We need a small temperature and humidity probe for the people who look after UPSs in server racks. It plugs into the sensor port on the UPS management card, so the card can raise an alarm when the room gets hot or damp. It also has to report two outside voltage-free contacts, say a door switch and a smoke detector, and show at a glance that it's powered and talking. I want room air read to within 1 °C, and humidity to within 5 points from 10 to 90%. Plan on 20,000 a year.

The port end is fixed: an ordinary RJ45 patch cable, 12 V on pins 4 and 5, ground on 7 and 8, an RS485 pair on 1 and 2, and no more than 50 mA. Contact wires run from 0.2 to 1.5 mm², up to 3 mm over the insulation. The technician has a 3 mm flat screwdriver and must never need to open the case. The probe has to go onto a smooth rack panel or UPS without drilling and come off again. Some sites will want to hang it for good on a 3 mm pan-head screw. Keep it inside 70 x 40 x 35 mm, mounting included, and under 50 g. Air behind the servers runs from 0 to 70 °C, and the case has to be UL 94 V-0. Allow for 30 N from someone pushing the plug in and 30 N from someone leaning on the screwdriver.

We're a plastics moulder with a board assembly line. Our tools are plain two-part ones with no slides, and final assembly is one person at a bench with a hand driver.

# The design

**Reading the room and not the electronics**

The hard requirement is 1 °C. The probe heats itself, so I start with the heat. I estimate that the 3.3 V circuits draw 17 mA on average. A linear regulator would take that from 12 V and turn 12 × 0.017 = 0.20 W into heat. A step-down converter brings the mean to about 0.07 W, with 0.2 W at most while the probe answers, so I take the converter.

Next is where the sensor sits. On the open board it would share the ground copper with the converter. On a second board with wires it would be cool, but that adds hand soldering. I keep one board and cut it back at the right rear corner, leaving a tongue 3 mm wide and 8.6 mm long with the sensor on its tip. Four 0.2 mm tracks in 35 µm copper carry 390 × 4 × 0.2 × 0.035 / 8.6 = 1.3 mW per °C. The uncut 15 mm width with a ground pour would carry about 24.

An L-shaped screen from floor to roof, half in each shell, closes that corner off from the warm side. About 8 mm² stays open round the tongue. Room air enters by three slots in the rear wall and three in the end wall, 2.2 mm wide and up to Z 12, level with the sensor at Z 8.4. Together they open about 6 × 2.2 × 9.9 = 130 mm². It also passes through seven 1.5 mm holes in the roof and three of the six slots over the top rear edge. The other three slots vent the electronics. The converter goes at the far left of the board, more than 40 mm from the sensor.

**A case that two-part tools can make**

A box in 1 mm steel would weigh about 78 g, so the case is plastic. Flame-retardant ABS has little margin at 70 °C. I choose a V-0 PC-ABS, injection moulded, for both shells.

A deep box with a flat lid would need a slide for the jack's hole, and the jack's nose could not pass the wall as the board went in. So I split the case near mid-height. The jack stands from Z 8.4 to 20.6 and the lower rim is at 14.6, so each shell has an open notch for its half. The four wire openings are notches too, closed above by the upper skirt. The air slots run over the bottom and top edges, so the steel forms them along the pull.

The wall is 2.1 mm, which leaves 1.05 mm for the lip, 0.15 mm play and 0.9 mm for the skirt. The shells seat at Z 16.2, on lip, posts and screen together. A 0.4 mm gap outside makes a shadow line and hides small mismatch. The rear wall keeps its full thickness for 6 mm at the upper shell's gate.

Snap hooks would need undercuts, so I use two 2.2 × 19 mm thread-forming screws from below, at opposite corners. Each passes up a hollow post, which goes through the board, and into a 4.4 mm boss. Of the 7.6 mm above the joint, the lead-in and the screw's point take 2.1, leaving 5.5 mm of full thread, or 2.5 diameters. The clamping load runs from plastic to plastic, and the board carries almost none of it.

**Plug, wires and the push behind them**

The jack is a bought side-entry RJ45 with two pegs. The plug's 30 N goes through the pegs into the board and from there into the posts. The left post takes 30 × 33.6 / 45.8 = 22 N. Its hollow root, 5.5 mm below the board's middle, sees 22 × 5.5 / 25 = 5 MPa, which is small beside PC-ABS's yield of about 50 MPa.

For the contacts I take a four-way screw terminal at 5 mm pitch. Fine stranded wire would want ferrules in push-in clamps, and the technician may have none. At 3.5 mm pitch, openings wide enough for a 3 mm wire would leave 0.2 mm of wall between them. At 5 mm, a 3.3 mm opening leaves 1.7. Three dividers in the lower shell lead each wire to its own funnel, which is larger than the opening.

A 19 × 5.8 mm window over the terminal lets the blade in. It lies in a trough 2.8 mm deep, whose floor is 4.3 mm above the terminal. At the end screws a turning 3 mm blade clears the window's end by 0.5 mm.

The board is 1.6 mm FR4, etched and routed in panels. The driver's 30 N falls at worst about midway between front ribs 24.4 mm apart. At the weakest section, 10.2 mm wide beside a pin hole, the stress is 30 × 24.4 / 4 / 4.35 = 42 MPa, well within FR4's 340 MPa or so. Four ribs in the upper shell hold the board down. Their tapered tips crush on a thick board, so board tolerance cannot hold the shells apart.

The status light is a 3 mm green lamp on a bought 16 mm spacer. A funnel 5.8 mm wide inside the roof finds it as the shell comes down.

**Holding on to the rack**

Magnets fail on aluminium panels and plastic UPS covers. I use two 20 × 30 mm hook-and-loop pads, die-cut with both halves mated, in shallow recesses. The plug pushes 16.3 mm above the panel and tips the case about the pads' rear edge: 30 × 16.3 = 489 N mm. Peak pull in the tape is 489 / (40 × 30² / 3) = 0.041 MPa.

Between the pads is a keyhole for the pan-head screw. The probe hangs with its connectors down, so on a plain keyhole the plug's push can slide the case up and off. I therefore put the 6.5 mm opening 5 mm to the side of an upright 3.3 mm slot, which it joins halfway up. The pads stand 13 mm apart to make room. The case goes on over the screw's head, moves 5 mm to the right and drops 3 mm. A push on the plug then takes the screw past the way out to the slot's closed lower end, which bears 30 / (3 × 2.1) = 5 MPa. The push also tips the case and pulls the floor against the screw's head with 30 × 13.7 / 10.1 = 41 N.

**At the bench**

The chip parts are reflowed, then jack, terminal and lamp are soldered, and the board is programmed and calibrated. It drops over the two posts with the jack in its notch and the tongue in the screen's gap. The upper shell follows, then two screws from below. After a test on a card, the polyester label goes on the rear wall and the pads on the underside, over the screw heads.

**Against the brief**

- Size: met. 60.4 × 35.6 × 31.1 mm of 70 × 40 × 35, with pads and the lamp's tip.
- Mass: met, about 34 g of 50.
- Supply: met on paper. 0.2 W at 12 V is 17 mA of the 50 allowed.
- Port, contacts and lamp: the jack takes a standard plug, each contact has two terminals, and the lamp shows through the roof. The probe's program has yet to make it tell "powered" from "talking", say by a blink at each answer. The circuit is to be tested.
- 1 °C: to be tested. I estimate that the sensor stands 0.6 to 0.7 °C over still room air, which leaves little for its own error. The probe's program therefore takes a stored 0.35 °C off each reading, which leaves up to 0.35 °C either way between still air and a strong draught. The test is to settle the figure, also on a warm UPS panel, whose heat I have not counted.
- Humidity within 5 points: to be tested. That warmth makes 90% read 86 to 87%. The program refers humidity to the corrected temperature, which brings this to about 88 to 89%.
- 0 to 70 °C: the shell material suits it, as it keeps its shape under load to about 85 °C. The electronic parts must be chosen for 70 °C plus their own heat. The pads' adhesive at 70 °C is to be tested.
- V-0: to be confirmed. The skirt thins to 0.85 mm and the webs between the vent holes to 0.6 mm or less, so the grade's rating at those thicknesses decides. Without it, the skirt must thicken and the holes move apart.
- 30 N on the screwdriver: met, with 42 MPa in the board of about 340.
- 30 N on the plug: met inside the case, with 5 MPa at the post's root. The tape is to be tested, as I expect it to hold only about 0.045 MPa against the 0.041 asked. If it lets go, the pads need a stronger tape.
- Wires and 3 mm blade with the case shut: met for all four ways, with 3.3 mm openings for a 3 mm wire and 0.5 mm beside the blade.
- Mounting without drilling: the pads need no holes and peel apart again. Whether they hold is open until the tape and its adhesive are tested.
- Mounting on a screw: met against lifting off, as the slot's lower end stops the screw under the plug's 30 N. The jack is 7.7 mm to one side of the screw, so the push also turns the case, and a hand must steady it. The floor's hold on the screw's head at 41 N is to be tested before tooling.
- No slides, one hand driver: met.
- 20,000 a year: about 80 a working day, which gives one person 6 minutes for each. The bench time is to be measured.

I accept two more trade-offs. The pads must be peeled off to reach the case screws, which suits a case that stays shut in service. The height is not the least possible, as the jack ends 6.6 mm under the roof.

design.py (build123d, millimetres) builds the pieces and their assembly, and ends with product, the parts list, where each made piece names the folder of its shop programs. Its other words: bodies: what moves as one, the first standing still; joins: how the copies of a body hold; joints: a tree, each at 0 in the pose drawn; stops: copies that meet at the end of a range; order: each copy with the way it comes from, and how far; show: about six seconds of the product at work; stands: false if it is held, hung or bolted down; mounted: what a wall, door or bench holds; yearly: how many are made in a year; spec: the ratings, loads, sizes and flows of such a product; tools: tool points with their payload.

FILE: design.py
"""Temperature and humidity probe for a UPS network card: two moulded shells round one circuit board."""
from math import radians, tan

from build123d import *


# Case. Heights count from its underside.
LENGTH, WIDTH, HEIGHT = 60.4, 35.6, 29.3
CORNER, EDGE, TAPER = 5.5, 1, 3.5
RIM, REVEAL = 14.6, 0.4  # top of the lower wall, and the shadow line over it
SKIRT = RIM + REVEAL
WALL, COVE, RIB, DRAFT = 2.1, 0.6, 1.2, 0.5
LIP, LIP_PLAY, LEAD_IN = 1.05, 0.15, 0.3
LIP_TOP = 16.2  # the shells seat on each other at this level: lip, posts and screen
FIN, IN_WALL = 1, 1.7  # the thin ribs, and how far from the outside they end in the wall
GATE_X, GATE_PAD = -3, 6  # at the gate the rear wall has no rebate, so that the melt enters the full wall

# Top: trough with the screwdriver window, lamp, vents
TROUGH_X, TROUGH_Y, TROUGH_R, TROUGH_DEPTH = -2.8, -9, 7.5, 2.8
TROUGH_END, TROUGH_BLEND = 3.2, 1.5
WINDOW_L, WINDOW_W, WINDOW_R, WINDOW_BLEND = 19, 5.8, 1.2, 0.3
LAMP_AT, LAMP_HOLE, LAMP_SINK = (1.6, 1.2), 3.4, 3.9
FUNNEL_D, FUNNEL_H = 5.8, 1.2  # inside the roof, leads the lamp into its hole
VENT_AT, VENT_D, VENT_SINK, VENT_PITCH, VENT_ROW = (18.8, 2.7), 1.5, 1.8, 2.8, 1.6
SLOTS, SLOT_X, SLOT_Y, SLOT_PITCH, SLOT_W = 6, 13.5, 14.2, 3.45, 2.2
SLOT_DEPTH = 8

# Board, its seats and the case screws
BOARD_L, BOARD_W, BOARD_T, BOARD_R = 54.8, 30, 1.6, 3
BOARD_TOP = 8.4
SEAT = BOARD_TOP - BOARD_T
SCREW_X = 22.9
SCREWS_AT = [(SCREW_X, TROUGH_Y), (-SCREW_X, -TROUGH_Y)]
SCREW_D, SCREW_L, HEAD_D, HEAD_H = 2.2, 19, 4.2, 1.8
SCREW_HOLE, PILOT, PILOT_LEAD = 2.6, 1.9, 0.6
POST_D, POST_ROOT, WELL_D, WELL_DEPTH = 6.8, 0.4, 4.6, 4.8
SPIGOT_D, SPIGOT_HOLE, BOSS_D, TIE_Z = 4.6, 5, 4.4, 17  # each post goes on through the board, locates it and meets its boss
HOLDS_AT = [(-SCREW_X, -1), (-1.5, -1), (SCREW_X, -1), (-11, 1)]  # x and side of the ribs that hold the board's long edges down
HOLD_REACH, CRUSH_H, CRUSH_TAPER = 2, 0.5, 25  # their tips give way to a thick board
SEATS_AT, SEAT_REACH = [*HOLDS_AT, (10, 1)], 3.5  # ribs under those edges

# The sensor's chamber: a screen from floor to roof shuts off the rear right corner, and only a tongue of the board reaches in
SENSOR_AT, NECK, PADDLE, PADDLE_Y = (23.5, 11), 3, (6, 6.5), 9.75
SCREEN_AT, SCREEN_GAP, CUT_GAP, CUT_R = (SLOT_X - FIN / 2, -1.5), 0.4, 0.6, 0.6
NECK_AT = (SENSOR_AT[0], SCREEN_AT[1] + FIN / 2)
INLETS, INLET_X, INLET_Y, INLET_TOP = 3, 20, 7.5, 12  # room air crosses the sensor, by slots in the rear and end walls

# RJ45 jack, latch down; mouth, latch slots and contacts to IEC 60603-7
JACK_X, JACK_Y = -10.7, -16.9
JACK_W, JACK_H, JACK_PLAY = 15.2, 12.2, 0.3
MOUTH_W, MOUTH_H, MOUTH_Z = 11.9, 6.8, 3
RELIEF_W, RELIEF_H = 9.5, 1
LATCH_W, LATCH_STEP, TAB_W, TAB_Z = 6.3, 1.6, 4.06, 0.4
CATCH, PLUG_STOP, NOSE_STOP, JACK_D = 2.4, 8.7, 11, 17.7  # depths behind the face
CONTACTS, CONTACT_PITCH, CONTACT_W, CONTACT_T = 8, 1.02, 0.45, 0.3
PEGS_AT, PEG_D, PEG_HOLE = [(-5.715, 7.62), (5.715, 7.62)], 3.1, 3.2
TAILS_AT = [((n - 3.5) * 1.27, 13.97 + 2.54 * (n % 2)) for n in range(CONTACTS)]
TAIL_D, TAIL_HOLE, TAIL_L = 0.5, 0.76, 3.2

# Screw terminal, four ways at 5.00 mm, to the MKDS 1,5/4 pattern, and its wire openings
TERMINAL_AT = (10, TROUGH_Y)
POLES, POLE_PITCH = 4, 5
TERMINAL_FRONT, TERMINAL_BACK, TERMINAL_H, TERMINAL_TOP = 4.6, 5.2, 13.8, 6.4
CAGE_W, CAGE_D, CAGE_Z, CAGE_H, CAGE_WALL = 4, 4.8, 1.2, 5.8, 0.8
THROAT_W, THROAT_H = 4.2, 6  # mouth of the funnel before each clamp
PIN_D, PIN_HOLE, PIN_L = 1, 1.3, 3.5
CLAMP_D, CLAMP_PITCH, CLAMP_L, CLAMP_HEAD_D, CLAMP_HEAD_H = 3, 0.5, 6, 3.8, 1.8
CLAMP_OPEN, CLAMP_TRAVEL = 5.2, 3.2  # height of the open screw's tip, and its way down
ENTRY_W, ENTRY_Z = 3.3, 9.7
POLE_XS = [(n - (POLES - 1) / 2) * POLE_PITCH for n in range(POLES)]
FACE_Y, DIVIDER_GAP = TERMINAL_AT[1] - TERMINAL_FRONT, 0.3  # dividers lead the wires from the wall up to the terminal's face

# 3 mm lamp on its spacer
LAMP_D, LAMP_H, FLANGE_D, FLANGE_H = 3, 5.2, 3.8, 1
LEAD_D, LEAD_PITCH, LEAD_HOLE = 0.5, 2.54, 0.9
SPACER_D, SPACER_L = 4.5, 16

PAD_X, PAD_SIZE, PAD_T, PAD_RECESS = 16.5, (20, 30), 2, 0.5
PADS_AT = [(-PAD_X, 0), (PAD_X, 0)]
KEYHOLE_AT, KEYHOLE_D, KEYHOLE_W = (2, 8), 6.5, 3.3
KEYHOLE_SHIFT, KEYHOLE_TRAVEL = 5, 6  # the opening lies beside the slot's middle, so that neither the weight nor the plug's push leads the screw out
LABEL_X, LABEL_Z, LABEL_SIZE, LABEL_T = -6, 7, (30, 9), 0.1
STICKER_R, STICKER_PLAY = 2, 0.4

UP = (Align.CENTER, Align.CENTER, Align.MIN)
BACK_UP = (Align.CENTER, Align.MIN, Align.MIN)


def tub(z0, z1, inset=0, taper=TAPER):
    """The case's outline at the seam level z0, drawn in by inset and tapering toward z1."""
    with BuildPart() as block:
        with BuildSketch(Plane.XY.offset(z0)):
            RectangleRounded(LENGTH - 2 * inset, WIDTH - 2 * inset, CORNER - inset)
        extrude(amount=z1 - z0, taper=taper)
    return block.part


def trough(grow=0):
    """The round-nosed bar that the trough is hollowed by; it runs out through the right end."""
    with BuildPart() as bar:
        with BuildSketch(Plane.YZ.offset(TROUGH_X - grow)):
            with Locations((TROUGH_Y, HEIGHT - TROUGH_DEPTH + TROUGH_R)):
                Circle(TROUGH_R + grow)
        extrude(amount=LENGTH)
        fillet(bar.edges().sort_by(Axis.X)[0], TROUGH_END + grow)
    return bar.part


def upper_skin():
    with BuildPart() as skin:
        with Locations((0, 0, SKIRT)):
            Box(LENGTH + 10, WIDTH + 10, HEIGHT - SKIRT, align=UP)
        add(trough(), mode=Mode.SUBTRACT)
        fillet([e for e in skin.edges().group_by(Axis.Z)[-1] if abs(e.center().X) < LENGTH / 2 and abs(e.center().Y) < WIDTH / 2], TROUGH_BLEND)
        add(tub(SKIRT, HEIGHT + 1), mode=Mode.INTERSECT)
        sides = [f for f in skin.faces() if f.bounding_box().min.Z < RIM + 1]
        fillet([e for f in sides for e in f.edges() if e.bounding_box().min.Z > HEIGHT - 2 * TROUGH_DEPTH], EDGE)
        sill = HEIGHT - TROUGH_DEPTH - WALL - 1
        with BuildSketch(Plane.XY.offset(sill)), Locations(TERMINAL_AT):  # screwdriver window
            RectangleRounded(WINDOW_L, WINDOW_W, WINDOW_R)
        extrude(amount=HEIGHT - sill, taper=-DRAFT, mode=Mode.SUBTRACT)
        fillet([e for e in skin.edges(Select.NEW) if e.bounding_box().min.Z > sill + 1], WINDOW_BLEND)
    return skin.part


def upper_room():
    with BuildPart() as room:
        add(tub(SKIRT, HEIGHT - WALL, WALL))
        add(trough(WALL), mode=Mode.SUBTRACT)
        fillet([e for e in room.edges() if e.bounding_box().min.Z > HEIGHT - WALL - 2 * TROUGH_DEPTH], COVE)
        with Locations((*LAMP_AT, HEIGHT - WALL)):
            Cone(FUNNEL_D / 2, FUNNEL_D / 2 - FUNNEL_H, FUNNEL_H, align=UP)
    return room.part


def upper_openings():
    """Lamp hole, vents and rear slots; all widen toward the top."""
    vents = [(VENT_AT[0] + n * VENT_PITCH / 2, VENT_AT[1] + row * VENT_ROW) for row in (-1, 0, 1) for n in ((-1, 1) if row else (-2, 0, 2))]
    with BuildPart() as openings:
        for places, hole, mouth in (([LAMP_AT], LAMP_HOLE, LAMP_SINK), (vents, VENT_D, VENT_SINK)):
            with BuildSketch(Plane.XY.offset(HEIGHT - WALL - 0.5)), Locations(places):
                Circle(hole / 2)
            extrude(amount=WALL + 0.5, taper=-DRAFT)
            sink = (mouth - hole) / 2
            with Locations([(*at, HEIGHT - sink) for at in places]):
                Cone(hole / 2, mouth / 2, sink, align=UP)
        with BuildSketch(Plane.XY.offset(HEIGHT - SLOT_DEPTH)):
            with Locations((SLOT_X, SLOT_Y)), GridLocations(SLOT_PITCH, 0, SLOTS, 1):
                Rectangle(SLOT_W, 3 * WALL, align=(Align.CENTER, Align.MIN))
        extrude(amount=SLOT_DEPTH + 1, taper=-DRAFT)
    return openings.part


def notch(x, width, z0, z1):
    """An opening in the front wall with its sill or head at z0, widening toward the seam and on to z1."""
    with BuildPart() as cutter:
        with BuildSketch(Plane.XY.offset(z0)):
            with Locations((x, -WIDTH / 2)):
                Rectangle(width, 3 * WALL)
        extrude(amount=z1 - z0, taper=-DRAFT)
    return cutter.part


def ribs(places, size, z0, z1, align=Align.CENTER):
    """Drafted ribs, from their free edge z0 to their root z1"""
    with BuildPart() as row:
        with BuildSketch(Plane.XY.offset(z0)), Locations(places):
            Rectangle(*size, align=align)
        extrude(amount=z1 - z0, taper=-DRAFT)
    return row.part


def screen(root, thick):
    """One shell's half of the L-shaped wall round the sensor; it runs into the end wall and the rear wall"""
    long, wide = LENGTH / 2 - IN_WALL - SCREEN_AT[0], WIDTH / 2 - IN_WALL - SCREEN_AT[1]
    return ribs([SCREEN_AT], (long, thick), LIP_TOP, root, Align.MIN) + ribs([SCREEN_AT], (thick, wide), LIP_TOP, root, Align.MIN)


def upper_fittings():
    """What hangs from the roof: screw bosses with their ties, the ribs that hold the board down, and the screen"""
    root, tie, web = HEIGHT - WALL / 2, LENGTH / 2 - WALL - SCREW_X, (WIDTH - BOARD_W) / 2 - IN_WALL + HOLD_REACH
    tips = [(x, side * (BOARD_W - HOLD_REACH) / 2) for x, side in HOLDS_AT]
    with BuildPart() as fittings:
        with BuildSketch(Plane.XY.offset(LIP_TOP)), Locations(SCREWS_AT):
            Circle(BOSS_D / 2)
        extrude(amount=root - LIP_TOP, taper=-DRAFT)
        add(ribs([(side * (SCREW_X + tie / 2), side * TROUGH_Y) for side in (-1, 1)], (tie, FIN), TIE_Z, root))
        add(ribs(tips, (FIN, HOLD_REACH), BOARD_TOP + CRUSH_H, root))
        add(ribs([(x, side * (WIDTH / 2 - IN_WALL - web / 2)) for x, side in HOLDS_AT], (FIN, web), LIP_TOP, root))
        with BuildSketch(Plane.XY.offset(BOARD_TOP + CRUSH_H)), Locations(tips):
            Rectangle(FIN, HOLD_REACH)
        extrude(amount=-CRUSH_H, taper=CRUSH_TAPER)
        add(screen(root, FIN))
        add(ribs([NECK_AT], (NECK + SCREEN_GAP, FIN), BOARD_TOP + SCREEN_GAP, root))  # shuts the lower screen's notch over the tongue
        chamfer(fittings.edges(Select.LAST).group_by(Axis.Z)[0].filter_by(Axis.Y), LEAD_IN)
        add(trough(WALL / 2), mode=Mode.SUBTRACT)
    return fittings.part


def make_upper_shell():
    with BuildPart() as shell:
        add(upper_skin())
        add(upper_room(), mode=Mode.SUBTRACT)
        rebate = tub(SKIRT, LIP_TOP, WALL - LIP - LIP_PLAY, 2 * DRAFT)  # for the lip
        add(rebate - ribs([(GATE_X, WIDTH / 2)], (GATE_PAD, 3 * WALL), RIM, HEIGHT), mode=Mode.SUBTRACT)
        add(upper_fittings())
        for x, y in SCREWS_AT:  # pilot hole with its lead-in, cored up to the roof
            roof = HEIGHT - WALL - (TROUGH_DEPTH if y == TROUGH_Y else 0)
            with BuildSketch(Plane.XY.offset(LIP_TOP)), Locations((x, y)):
                Circle(PILOT / 2)
            extrude(amount=roof - LIP_TOP, taper=DRAFT, mode=Mode.SUBTRACT)
            with Locations((x, y, LIP_TOP)):
                Cone(SCREW_HOLE / 2, SCREW_HOLE / 2 - PILOT_LEAD, PILOT_LEAD, align=UP, mode=Mode.SUBTRACT)
        add(notch(JACK_X, JACK_W + 2 * JACK_PLAY, BOARD_TOP + JACK_H + JACK_PLAY, RIM), mode=Mode.SUBTRACT)
        add(upper_openings(), mode=Mode.SUBTRACT)
    return shell.part


def lower_skin():
    """The lower shell's outside, with what is sunk into its underside."""
    with BuildPart() as skin:
        add(tub(RIM, 0))
        fillet(skin.edges().group_by(Axis.Z)[0], EDGE)
        with BuildSketch(), Locations(PADS_AT):
            RectangleRounded(PAD_SIZE[0] + 2 * STICKER_PLAY, PAD_SIZE[1] + 2 * STICKER_PLAY, STICKER_R + STICKER_PLAY)
        extrude(amount=PAD_RECESS, taper=TAPER, mode=Mode.SUBTRACT)
        with BuildSketch(Plane.XY.offset(WELL_DEPTH)), Locations(SCREWS_AT):
            Circle(WELL_D / 2)
        extrude(amount=-WELL_DEPTH, taper=-DRAFT, mode=Mode.SUBTRACT)
    return skin.part


def lower_room():
    with BuildPart() as room:
        add(tub(RIM, WALL, WALL))
        fillet(room.edges().group_by(Axis.Z)[0], COVE)
        with BuildSketch(Plane.XY.offset(SEAT)), Locations(SCREWS_AT):  # posts that the board lies on
            Circle(POST_D / 2)
        extrude(amount=-SEAT, taper=-DRAFT, mode=Mode.SUBTRACT)
        fillet([root.edge() for root in room.faces().sort_by(Axis.Z)[0].inner_wires()], POST_ROOT)
    return room.part


def lower_openings():
    """The chamber's air slots, over the bottom edge like those over the top one, and the keyhole"""
    reach = WIDTH / 2 - SLOT_Y
    with BuildPart() as openings:
        with BuildSketch(Plane.XY.offset(INLET_TOP)):
            with Locations((INLET_X, WIDTH / 2), Location((LENGTH / 2, INLET_Y), 90)), GridLocations(SLOT_PITCH, 0, INLETS, 1):
                Rectangle(SLOT_W, 2 * reach)
        extrude(amount=-INLET_TOP, taper=-DRAFT)
        with Locations(KEYHOLE_AT):
            Cone(KEYHOLE_D / 2 + LEAD_IN, KEYHOLE_D / 2, WALL, align=UP)
        add(ribs([(KEYHOLE_AT[0] - KEYHOLE_SHIFT / 2, KEYHOLE_AT[1])], (KEYHOLE_SHIFT, KEYHOLE_W), WALL, 0))  # the way across to the slot
        with BuildSketch(Plane.XY.offset(WALL)), Locations((KEYHOLE_AT[0] - KEYHOLE_SHIFT, KEYHOLE_AT[1])):
            SlotCenterToCenter(KEYHOLE_TRAVEL, KEYHOLE_W, rotation=90)
        extrude(amount=-WALL, taper=-DRAFT)
    return openings.part


def lower_fittings():
    """What stands on the floor: spigots on the posts, seats for the board, wire dividers and the screen"""
    root, divider = WALL / 2, WIDTH / 2 - IN_WALL + FACE_Y - DIVIDER_GAP
    seat = (WIDTH - BOARD_W) / 2 - IN_WALL + SEAT_REACH
    with BuildPart() as fittings:
        add(screen(root, RIB))
        add(ribs([NECK_AT], (NECK + 2 * SCREEN_GAP, 2 * FIN), SEAT - SCREEN_GAP, HEIGHT), mode=Mode.SUBTRACT)
        with BuildSketch(Plane.XY.offset(LIP_TOP)), Locations(SCREWS_AT):
            Circle(SPIGOT_D / 2)
        extrude(amount=SEAT - LIP_TOP, taper=-DRAFT)
        add(ribs([(x, side * (WIDTH / 2 - IN_WALL - seat / 2)) for x, side in SEATS_AT], (RIB, seat), SEAT, root))
        add(ribs([(TERMINAL_AT[0] + x + POLE_PITCH / 2, IN_WALL - WIDTH / 2) for x in POLE_XS[:-1]], (FIN, divider), LIP_TOP, root, (Align.CENTER, Align.MIN)))
    return fittings.part


def make_lower_shell():
    with BuildPart() as lip:  # locates and seats the upper shell
        add(tub(RIM, LIP_TOP, WALL - LIP, DRAFT))
        chamfer(lip.edges().group_by(Axis.Z)[-1], LEAD_IN)
        add(tub(RIM, LIP_TOP, WALL, -DRAFT), mode=Mode.SUBTRACT)
        add(ribs([(GATE_X, WIDTH / 2)], (GATE_PAD + 2 * LEAD_IN, 3 * WALL), RIM, HEIGHT), mode=Mode.SUBTRACT)
    with BuildPart() as shell:
        add(lower_skin())
        add(lower_room(), mode=Mode.SUBTRACT)
        add(lip.part)
        add(lower_fittings())
        with BuildSketch(Plane.XY.offset(LIP_TOP)), Locations(SCREWS_AT):
            Circle(SCREW_HOLE / 2)
        extrude(amount=WELL_DEPTH - LIP_TOP, taper=DRAFT, mode=Mode.SUBTRACT)
        add(notch(JACK_X, JACK_W + 2 * JACK_PLAY, BOARD_TOP - JACK_PLAY, HEIGHT), mode=Mode.SUBTRACT)
        for x in POLE_XS:
            add(notch(TERMINAL_AT[0] + x, ENTRY_W, ENTRY_Z, HEIGHT), mode=Mode.SUBTRACT)
        add(lower_openings(), mode=Mode.SUBTRACT)
    return shell.part


def board_outline():
    """Cut back for the sensor's chamber, all but the tongue, and for the wire dividers."""
    corner = (SCREEN_AT[0] - CUT_GAP, SCREEN_AT[1] - CUT_GAP)
    with BuildSketch() as outline:
        RectangleRounded(BOARD_L, BOARD_W, BOARD_R)
        rounded = outline.vertices()
        with Locations(corner):
            Rectangle(BOARD_L, BOARD_W, align=Align.MIN, mode=Mode.SUBTRACT)
        with Locations((SENSOR_AT[0], corner[1])):
            Rectangle(NECK, PADDLE_Y - corner[1], align=(Align.CENTER, Align.MIN))
        with Locations((SENSOR_AT[0], PADDLE_Y)):
            Rectangle(*PADDLE)
        with Locations((TERMINAL_AT[0], FACE_Y)):
            Rectangle((POLES - 1) * POLE_PITCH, BOARD_W, align=(Align.CENTER, Align.MAX), mode=Mode.SUBTRACT)
        fillet([v for v in outline.vertices() if min(v.distance_to(r) for r in rounded) > 0.1], CUT_R)
        with Locations(SCREWS_AT):
            Circle(SPIGOT_HOLE / 2, mode=Mode.SUBTRACT)
    return outline.sketch


def make_board():
    with BuildPart() as board:
        with BuildSketch():
            add(board_outline())
            with Locations((JACK_X, JACK_Y)):
                with Locations(PEGS_AT):
                    Circle(PEG_HOLE / 2, mode=Mode.SUBTRACT)
                with Locations(TAILS_AT):
                    Circle(TAIL_HOLE / 2, mode=Mode.SUBTRACT)
            with Locations(TERMINAL_AT), GridLocations(POLE_PITCH, 0, POLES, 1):
                Circle(PIN_HOLE / 2, mode=Mode.SUBTRACT)
            with Locations(LAMP_AT), GridLocations(LEAD_PITCH, 0, 2, 1):
                Circle(LEAD_HOLE / 2, mode=Mode.SUBTRACT)
        extrude(amount=BOARD_T)
    return board.part


def make_jack_contacts():
    """Eight springs that slope from the mouth's roof into the comb, and their solder tails; each is one wire, whose run inside the housing is left out"""
    roof, drop = MOUTH_Z + MOUTH_H + RELIEF_H, MOUTH_H / 2
    with BuildPart() as contacts:
        with BuildSketch([Plane.YZ.offset((n - (CONTACTS - 1) / 2) * CONTACT_PITCH) for n in range(CONTACTS)]):
            Polygon((1, roof + CONTACT_T), (1, roof), (NOSE_STOP, roof - drop), (NOSE_STOP, roof - drop + CONTACT_T), align=None)
        extrude(amount=CONTACT_W / 2, both=True)
        with Locations([(x, y, -TAIL_L) for x, y in TAILS_AT]):
            Cylinder(TAIL_D / 2, TAIL_L + 2, align=UP)
    return contacts.part


def make_jack_housing():
    """Origin: the middle of the face's lower edge."""
    with BuildPart() as housing:
        Box(JACK_W, JACK_D, JACK_H, align=BACK_UP)
        with Locations([(x, y, -TAIL_L) for x, y in PEGS_AT]):
            Cylinder(PEG_D / 2, TAIL_L, align=UP)
        with Locations((0, 0, MOUTH_Z)):
            Box(MOUTH_W, PLUG_STOP, MOUTH_H, align=BACK_UP, mode=Mode.SUBTRACT)
            Box(RELIEF_W, PLUG_STOP, MOUTH_H + RELIEF_H, align=BACK_UP, mode=Mode.SUBTRACT)
        with Locations((0, 0, LATCH_STEP)):
            Box(LATCH_W, NOSE_STOP, 2 * (MOUTH_Z - LATCH_STEP) + 1, align=BACK_UP, mode=Mode.SUBTRACT)
        with Locations((0, 0, TAB_Z)):
            Box(TAB_W, CATCH, MOUTH_Z, align=BACK_UP, mode=Mode.SUBTRACT)
        with Locations((0, CATCH, TAB_Z)):  # the latch's shoulders drop in here, behind the catches
            Box(LATCH_W, NOSE_STOP - CATCH, MOUTH_Z, align=BACK_UP, mode=Mode.SUBTRACT)
        with Locations((0, 1, MOUTH_Z + MOUTH_H / 2 + RELIEF_H)), GridLocations(CONTACT_PITCH, 0, CONTACTS, 1):  # comb
            Box(CONTACT_W, NOSE_STOP - 1, MOUTH_H / 2 + CONTACT_T, align=BACK_UP, mode=Mode.SUBTRACT)
        with Locations(TAILS_AT):
            Cylinder(TAIL_D / 2, 2, align=UP, mode=Mode.SUBTRACT)
    return housing.part

def make_terminal_housing():
    """Origin: on the board, in the middle of the pins' row."""
    eave, head_top = CAGE_Z + CAGE_H, CLAMP_OPEN + CLAMP_L + CLAMP_HEAD_H
    with BuildPart() as housing:
        with BuildSketch(Plane.YZ):
            Polygon((-TERMINAL_FRONT, 0), (TERMINAL_BACK, 0), (TERMINAL_BACK, eave), (TERMINAL_TOP / 2, TERMINAL_H),
                    (-TERMINAL_TOP / 2, TERMINAL_H), (-TERMINAL_FRONT, eave + 1), align=None)
        extrude(amount=POLES * POLE_PITCH / 2, both=True)
        for x in POLE_XS:  # a funnel narrows to each clamp's mouth
            with BuildSketch(Plane.XZ.offset(TERMINAL_FRONT)), Locations((x, eave - THROAT_H / 2)):
                Rectangle(THROAT_W, THROAT_H)
            with BuildSketch(Plane.XZ.offset(CAGE_D / 2)), Locations((x, CLAMP_OPEN - CLAMP_TRAVEL / 2)):
                Rectangle(CAGE_W - CAGE_WALL, CLAMP_TRAVEL)
            loft(mode=Mode.SUBTRACT)
        with GridLocations(POLE_PITCH, 0, POLES, 1):
            with Locations((0, 0, CAGE_Z)):  # room for the clamp
                Box(CAGE_W, CAGE_D, CAGE_H, align=UP, mode=Mode.SUBTRACT)
            with Locations((0, 0, eave)):  # the bore narrows over the head, which keeps the screw captive
                Cylinder(CLAMP_HEAD_D / 2 + 0.05, head_top - eave, align=UP, mode=Mode.SUBTRACT)
                Cylinder(CLAMP_HEAD_D / 2 - 0.15, TERMINAL_H, align=UP, mode=Mode.SUBTRACT)
            Cylinder(PIN_D / 2, CAGE_Z, align=UP, mode=Mode.SUBTRACT)
    return housing.part

def make_terminal_clamps():
    with BuildPart() as clamps:
        with GridLocations(POLE_PITCH, 0, POLES, 1):
            with Locations((0, 0, CAGE_Z)):
                Box(CAGE_W, CAGE_D, CAGE_H, align=UP)
            with Locations((0, 0, CLAMP_OPEN - CLAMP_TRAVEL)):  # the wire's way in, and the screw's thread
                Box(CAGE_W - CAGE_WALL, CAGE_D, CLAMP_TRAVEL, align=UP, mode=Mode.SUBTRACT)
                Cylinder(CLAMP_D / 2, CAGE_H, align=UP, mode=Mode.SUBTRACT)
            with Locations((0, 0, -PIN_L)):
                Cylinder(PIN_D / 2, PIN_L + CAGE_Z, align=UP)
    return clamps.part


def make_terminal_screw():
    """Origin: the tip."""
    with BuildPart() as screw:
        Cylinder(CLAMP_D / 2, CLAMP_L, align=UP)
        with Locations((0, 0, CLAMP_L)):
            Cylinder(CLAMP_HEAD_D / 2, CLAMP_HEAD_H, align=UP)
        with Locations((0, 0, CLAMP_L + CLAMP_HEAD_H)):
            Box(CLAMP_HEAD_D, 0.6, CLAMP_HEAD_H, mode=Mode.SUBTRACT)
    return screw.part


def make_lamp():
    """Origin: under the flange."""
    with BuildPart() as lamp:
        Cylinder(LAMP_D / 2, LAMP_H - LAMP_D / 2, align=UP)
        with Locations((0, 0, LAMP_H - LAMP_D / 2)):
            Sphere(LAMP_D / 2)
        Cylinder(FLANGE_D / 2, FLANGE_H, align=UP)
        with Locations((0, 0, -SPACER_L - TAIL_L)), GridLocations(LEAD_PITCH, 0, 2, 1):
            Cylinder(LEAD_D / 2, SPACER_L + TAIL_L, align=UP)
    return lamp.part


def make_lamp_spacer():
    with BuildPart() as spacer:
        Cylinder(SPACER_D / 2, SPACER_L, align=UP)
        with GridLocations(LEAD_PITCH, 0, 2, 1):
            Cylinder(LEAD_HOLE / 2, SPACER_L, align=UP, mode=Mode.SUBTRACT)
    return spacer.part


def make_case_screw():
    """Pan-head screw for plastics. Origin: under the head."""
    r, point = SCREW_D / 2, 0.8 * SCREW_D
    with BuildPart() as screw:
        with BuildSketch(Plane.XZ) as half:
            Polygon((0, -SCREW_L), (0.2, -SCREW_L), (r, point - SCREW_L), (r, 0), (HEAD_D / 2, 0), (HEAD_D / 2, HEAD_H), (0, HEAD_H), align=None)
            fillet(half.vertices().group_by(Axis.Y)[-1].sort_by(Axis.X)[-1], 0.8)
        revolve(axis=Axis.Z)
        with Locations((0, 0, HEAD_H)), PolarLocations(0, 2, angular_range=180):  # cross recess
            Box(SCREW_D, 0.5, 2, mode=Mode.SUBTRACT)
    return screw.part


def sticker(size, thickness):
    with BuildPart() as cut:
        with BuildSketch():
            RectangleRounded(*size, STICKER_R)
        extrude(amount=thickness)
    return cut.part


def make_mounting_pad():
    """Both halves of the fastener: the hook half sticks to the case, the loop half to the rack. Cut mated, and drawn as one"""
    return sticker(PAD_SIZE, PAD_T)


def make_label():
    return sticker(LABEL_SIZE, LABEL_T)


BASE = PAD_T - PAD_RECESS  # the case stands on its pads
LABEL_AT = (LABEL_X, WIDTH / 2 - (RIM - LABEL_Z) * tan(radians(TAPER)), BASE + LABEL_Z)
DECK = BASE + BOARD_TOP
CLAMPS_AT = [(TERMINAL_AT[0] + x, TERMINAL_AT[1], DECK + CLAMP_OPEN) for x in POLE_XS]

if __name__ == "__main__":
    case_screw, terminal_screw, pad = make_case_screw(), make_terminal_screw(), make_mounting_pad()
    assembly = Compound(children=[
        Location((0, 0, BASE)) * make_lower_shell(),  # Lower shell-1
        Location((0, 0, BASE)) * make_upper_shell(),  # Upper shell-1
        Location((0, 0, BASE + SEAT)) * make_board(),  # Board-1
        Location((JACK_X, JACK_Y, DECK)) * make_jack_housing(),  # Jack housing-1
        Location((JACK_X, JACK_Y, DECK)) * make_jack_contacts(),  # Jack contacts-1
        Location((*TERMINAL_AT, DECK)) * make_terminal_housing(),  # Terminal housing-1
        Location((*TERMINAL_AT, DECK)) * make_terminal_clamps(),  # Terminal clamps-1
        *[Location(at) * terminal_screw for at in CLAMPS_AT],  # Terminal screw
        Location((*LAMP_AT, DECK)) * make_lamp_spacer(),  # Lamp spacer-1
        Location((*LAMP_AT, DECK + SPACER_L)) * make_lamp(),  # Status LED-1
        *[Location((*at, BASE + WELL_DEPTH), (180, 0, 0)) * case_screw for at in SCREWS_AT],  # Case screw
        *[Location((*at, 0)) * pad for at in PADS_AT],  # Mounting pad
        Location(LABEL_AT, (-90 - TAPER, 0, 0)) * make_label(),  # Label-1
    ])

JACK = "RJ45 jack 8P8C, unshielded, side entry, latch down, through-hole"
TERMINAL = "terminal block MKDS 1,5/4 or equal, 4 poles, pcb 5.00 mm, 1.5 mm2, 300 V, 10 A"
WAYS = range(1, POLES + 1)
SHUT = 360 * CLAMP_TRAVEL / CLAMP_PITCH

product = {
    "name": "Temperature and humidity probe",
    "yearly": 20000,
    "pieces": {
        "Lower shell": {"folder": "lower_shell", "material": "PC-ABS V0", "finish": "black plastic"},
        "Upper shell": {"folder": "upper_shell", "material": "PC-ABS V0", "finish": "black plastic"},
        "Board": {"folder": "board", "material": "FR4", "finish": "green plastic"},
        "Mounting pad": {"folder": "mounting_pad", "material": "fabric", "finish": "black fabric"},  # hook tape and loop tape, mated, each with its adhesive back
        "Label": {"folder": "label", "material": "PET", "finish": "white plastic"},
        "Jack housing": {"bought": JACK, "material": "PBT-GF30 V0", "finish": "#2c2c30 plastic", "grams": 3.2},
        "Jack contacts": {"bought": JACK, "material": "phosphor bronze", "finish": "gold", "grams": 0.17},
        "Terminal housing": {"bought": TERMINAL, "material": "pa66", "finish": "#6fcf8f plastic", "grams": 1.6},
        "Terminal clamps": {"bought": TERMINAL, "material": "brass, tinned", "finish": "tin", "grams": 1.6, "threads": [
            {"male": False, "d": CLAMP_D, "pitch": CLAMP_PITCH, "from": [x, 0, CLAMP_OPEN], "to": [x, 0, CAGE_Z + CAGE_H]} for x in POLE_XS]},
        "Terminal screw": {"bought": TERMINAL, "material": "zinc steel", "finish": "zinc steel", "grams": 0.35, "threads": [
            {"male": True, "d": CLAMP_D, "pitch": CLAMP_PITCH, "from": [0, 0, 0], "to": [0, 0, CLAMP_L]}]},
        "Status LED": {"bought": "LED 3 mm green, long leads, 2.1 V 20 mA", "material": "epoxy", "finish": "#2f8f55 plastic", "grams": 0.12},
        "Lamp spacer": {"bought": "LED spacer 4.5 x 16, two holes", "material": "nylon", "finish": "black plastic", "grams": 0.25},
        "Case screw": {"bought": "TAPPING 2.2x19"},
    },
    "bodies": {"case": ["Lower shell-1"], **{f"screw {n}": [f"Terminal screw-{n}"] for n in WAYS}},
    "joins": [
        ["Jack contacts-1", "Board-1", "solder"],
        ["Terminal clamps-1", "Board-1", "solder"],
        ["Status LED-1", "Board-1", "solder"],
        *[[f"Mounting pad-{n}", "Lower shell-1", "glue"] for n in (1, 2)],  # self-adhesive
        ["Label-1", "Lower shell-1", "glue"],  # self-adhesive
    ],
    "joints": [{"name": f"clamp {n}", "type": "screw", "on": "case", "moves": f"screw {n}", "at": at, "axis": [0, 0, -1],
                "pitch": CLAMP_PITCH, "range": [0, SHUT]} for n, at in zip(WAYS, CLAMPS_AT)],
    "stops": [{"joint": f"clamp {n}", "at": at, "between": [f"Terminal screw-{n}", other]}
              for n in WAYS for at, other in ((0, "Terminal housing-1"), (SHUT, "Terminal clamps-1"))],
    "order": [
        {"put": ["Lower shell-1"]},
        {"group": "board", "steps": [
            {"put": ["Board-1"]},
            {"put": ["Jack housing-1", "Jack contacts-1"], "from": [0, 0, 1], "travel": 10},
            {"put": ["Terminal housing-1", "Terminal clamps-1", *[f"Terminal screw-{n}" for n in WAYS]], "from": [0, 0, 1], "travel": 10},
            {"put": ["Lamp spacer-1"], "from": [0, 0, 1], "travel": 20},
            {"put": ["Status LED-1"], "from": [0, 0, 1], "travel": 25},
        ]},
        {"put": ["@board"], "from": [0, 0, 1], "travel": 20},
        {"put": ["Upper shell-1"], "from": [0, 0, 1], "travel": 25},
        {"put": ["Case screw-1", "Case screw-2"], "from": [0, 0, -1], "travel": 25},
        {"put": ["Label-1"], "from": [0, 1, 0], "travel": 5},
        {"put": ["Mounting pad-1", "Mounting pad-2"], "from": [0, 0, -1], "travel": 5},
    ],
    "stands": False, "mounted": ["Mounting pad-1", "Mounting pad-2"],
    "show": [
        {"move": {"clamp 1": SHUT, "clamp 2": SHUT}, "seconds": 1.5},
        {"move": {"clamp 3": SHUT, "clamp 4": SHUT}, "seconds": 1.5},
        {"light": True, "seconds": 1.2},
        {"light": False, "seconds": 0.6},
        {"light": True, "seconds": 1.2},
    ],
    "spec": {
        "size": [LENGTH, WIDTH, BASE + HEIGHT], "grams": 34, "volts": 12, "watts": 0.2,  # the most, while it answers; with the step-down converter the mean is 0.07 W
        "mates": [["Jack housing-1", "RJ45 jack"]],
        "swap": {"pull": [0, 0, 1], "grip": "Upper shell-1", "tools": True},  # unplug, free the contact wires with a 3 mm blade, peel off the tape
        "loads": [{"on": "Jack housing-1", "newtons": 30, "way": [0, 1, 0]}, {"on": "Terminal housing-1", "newtons": 30, "way": [0, 0, -1]}],
    },
}
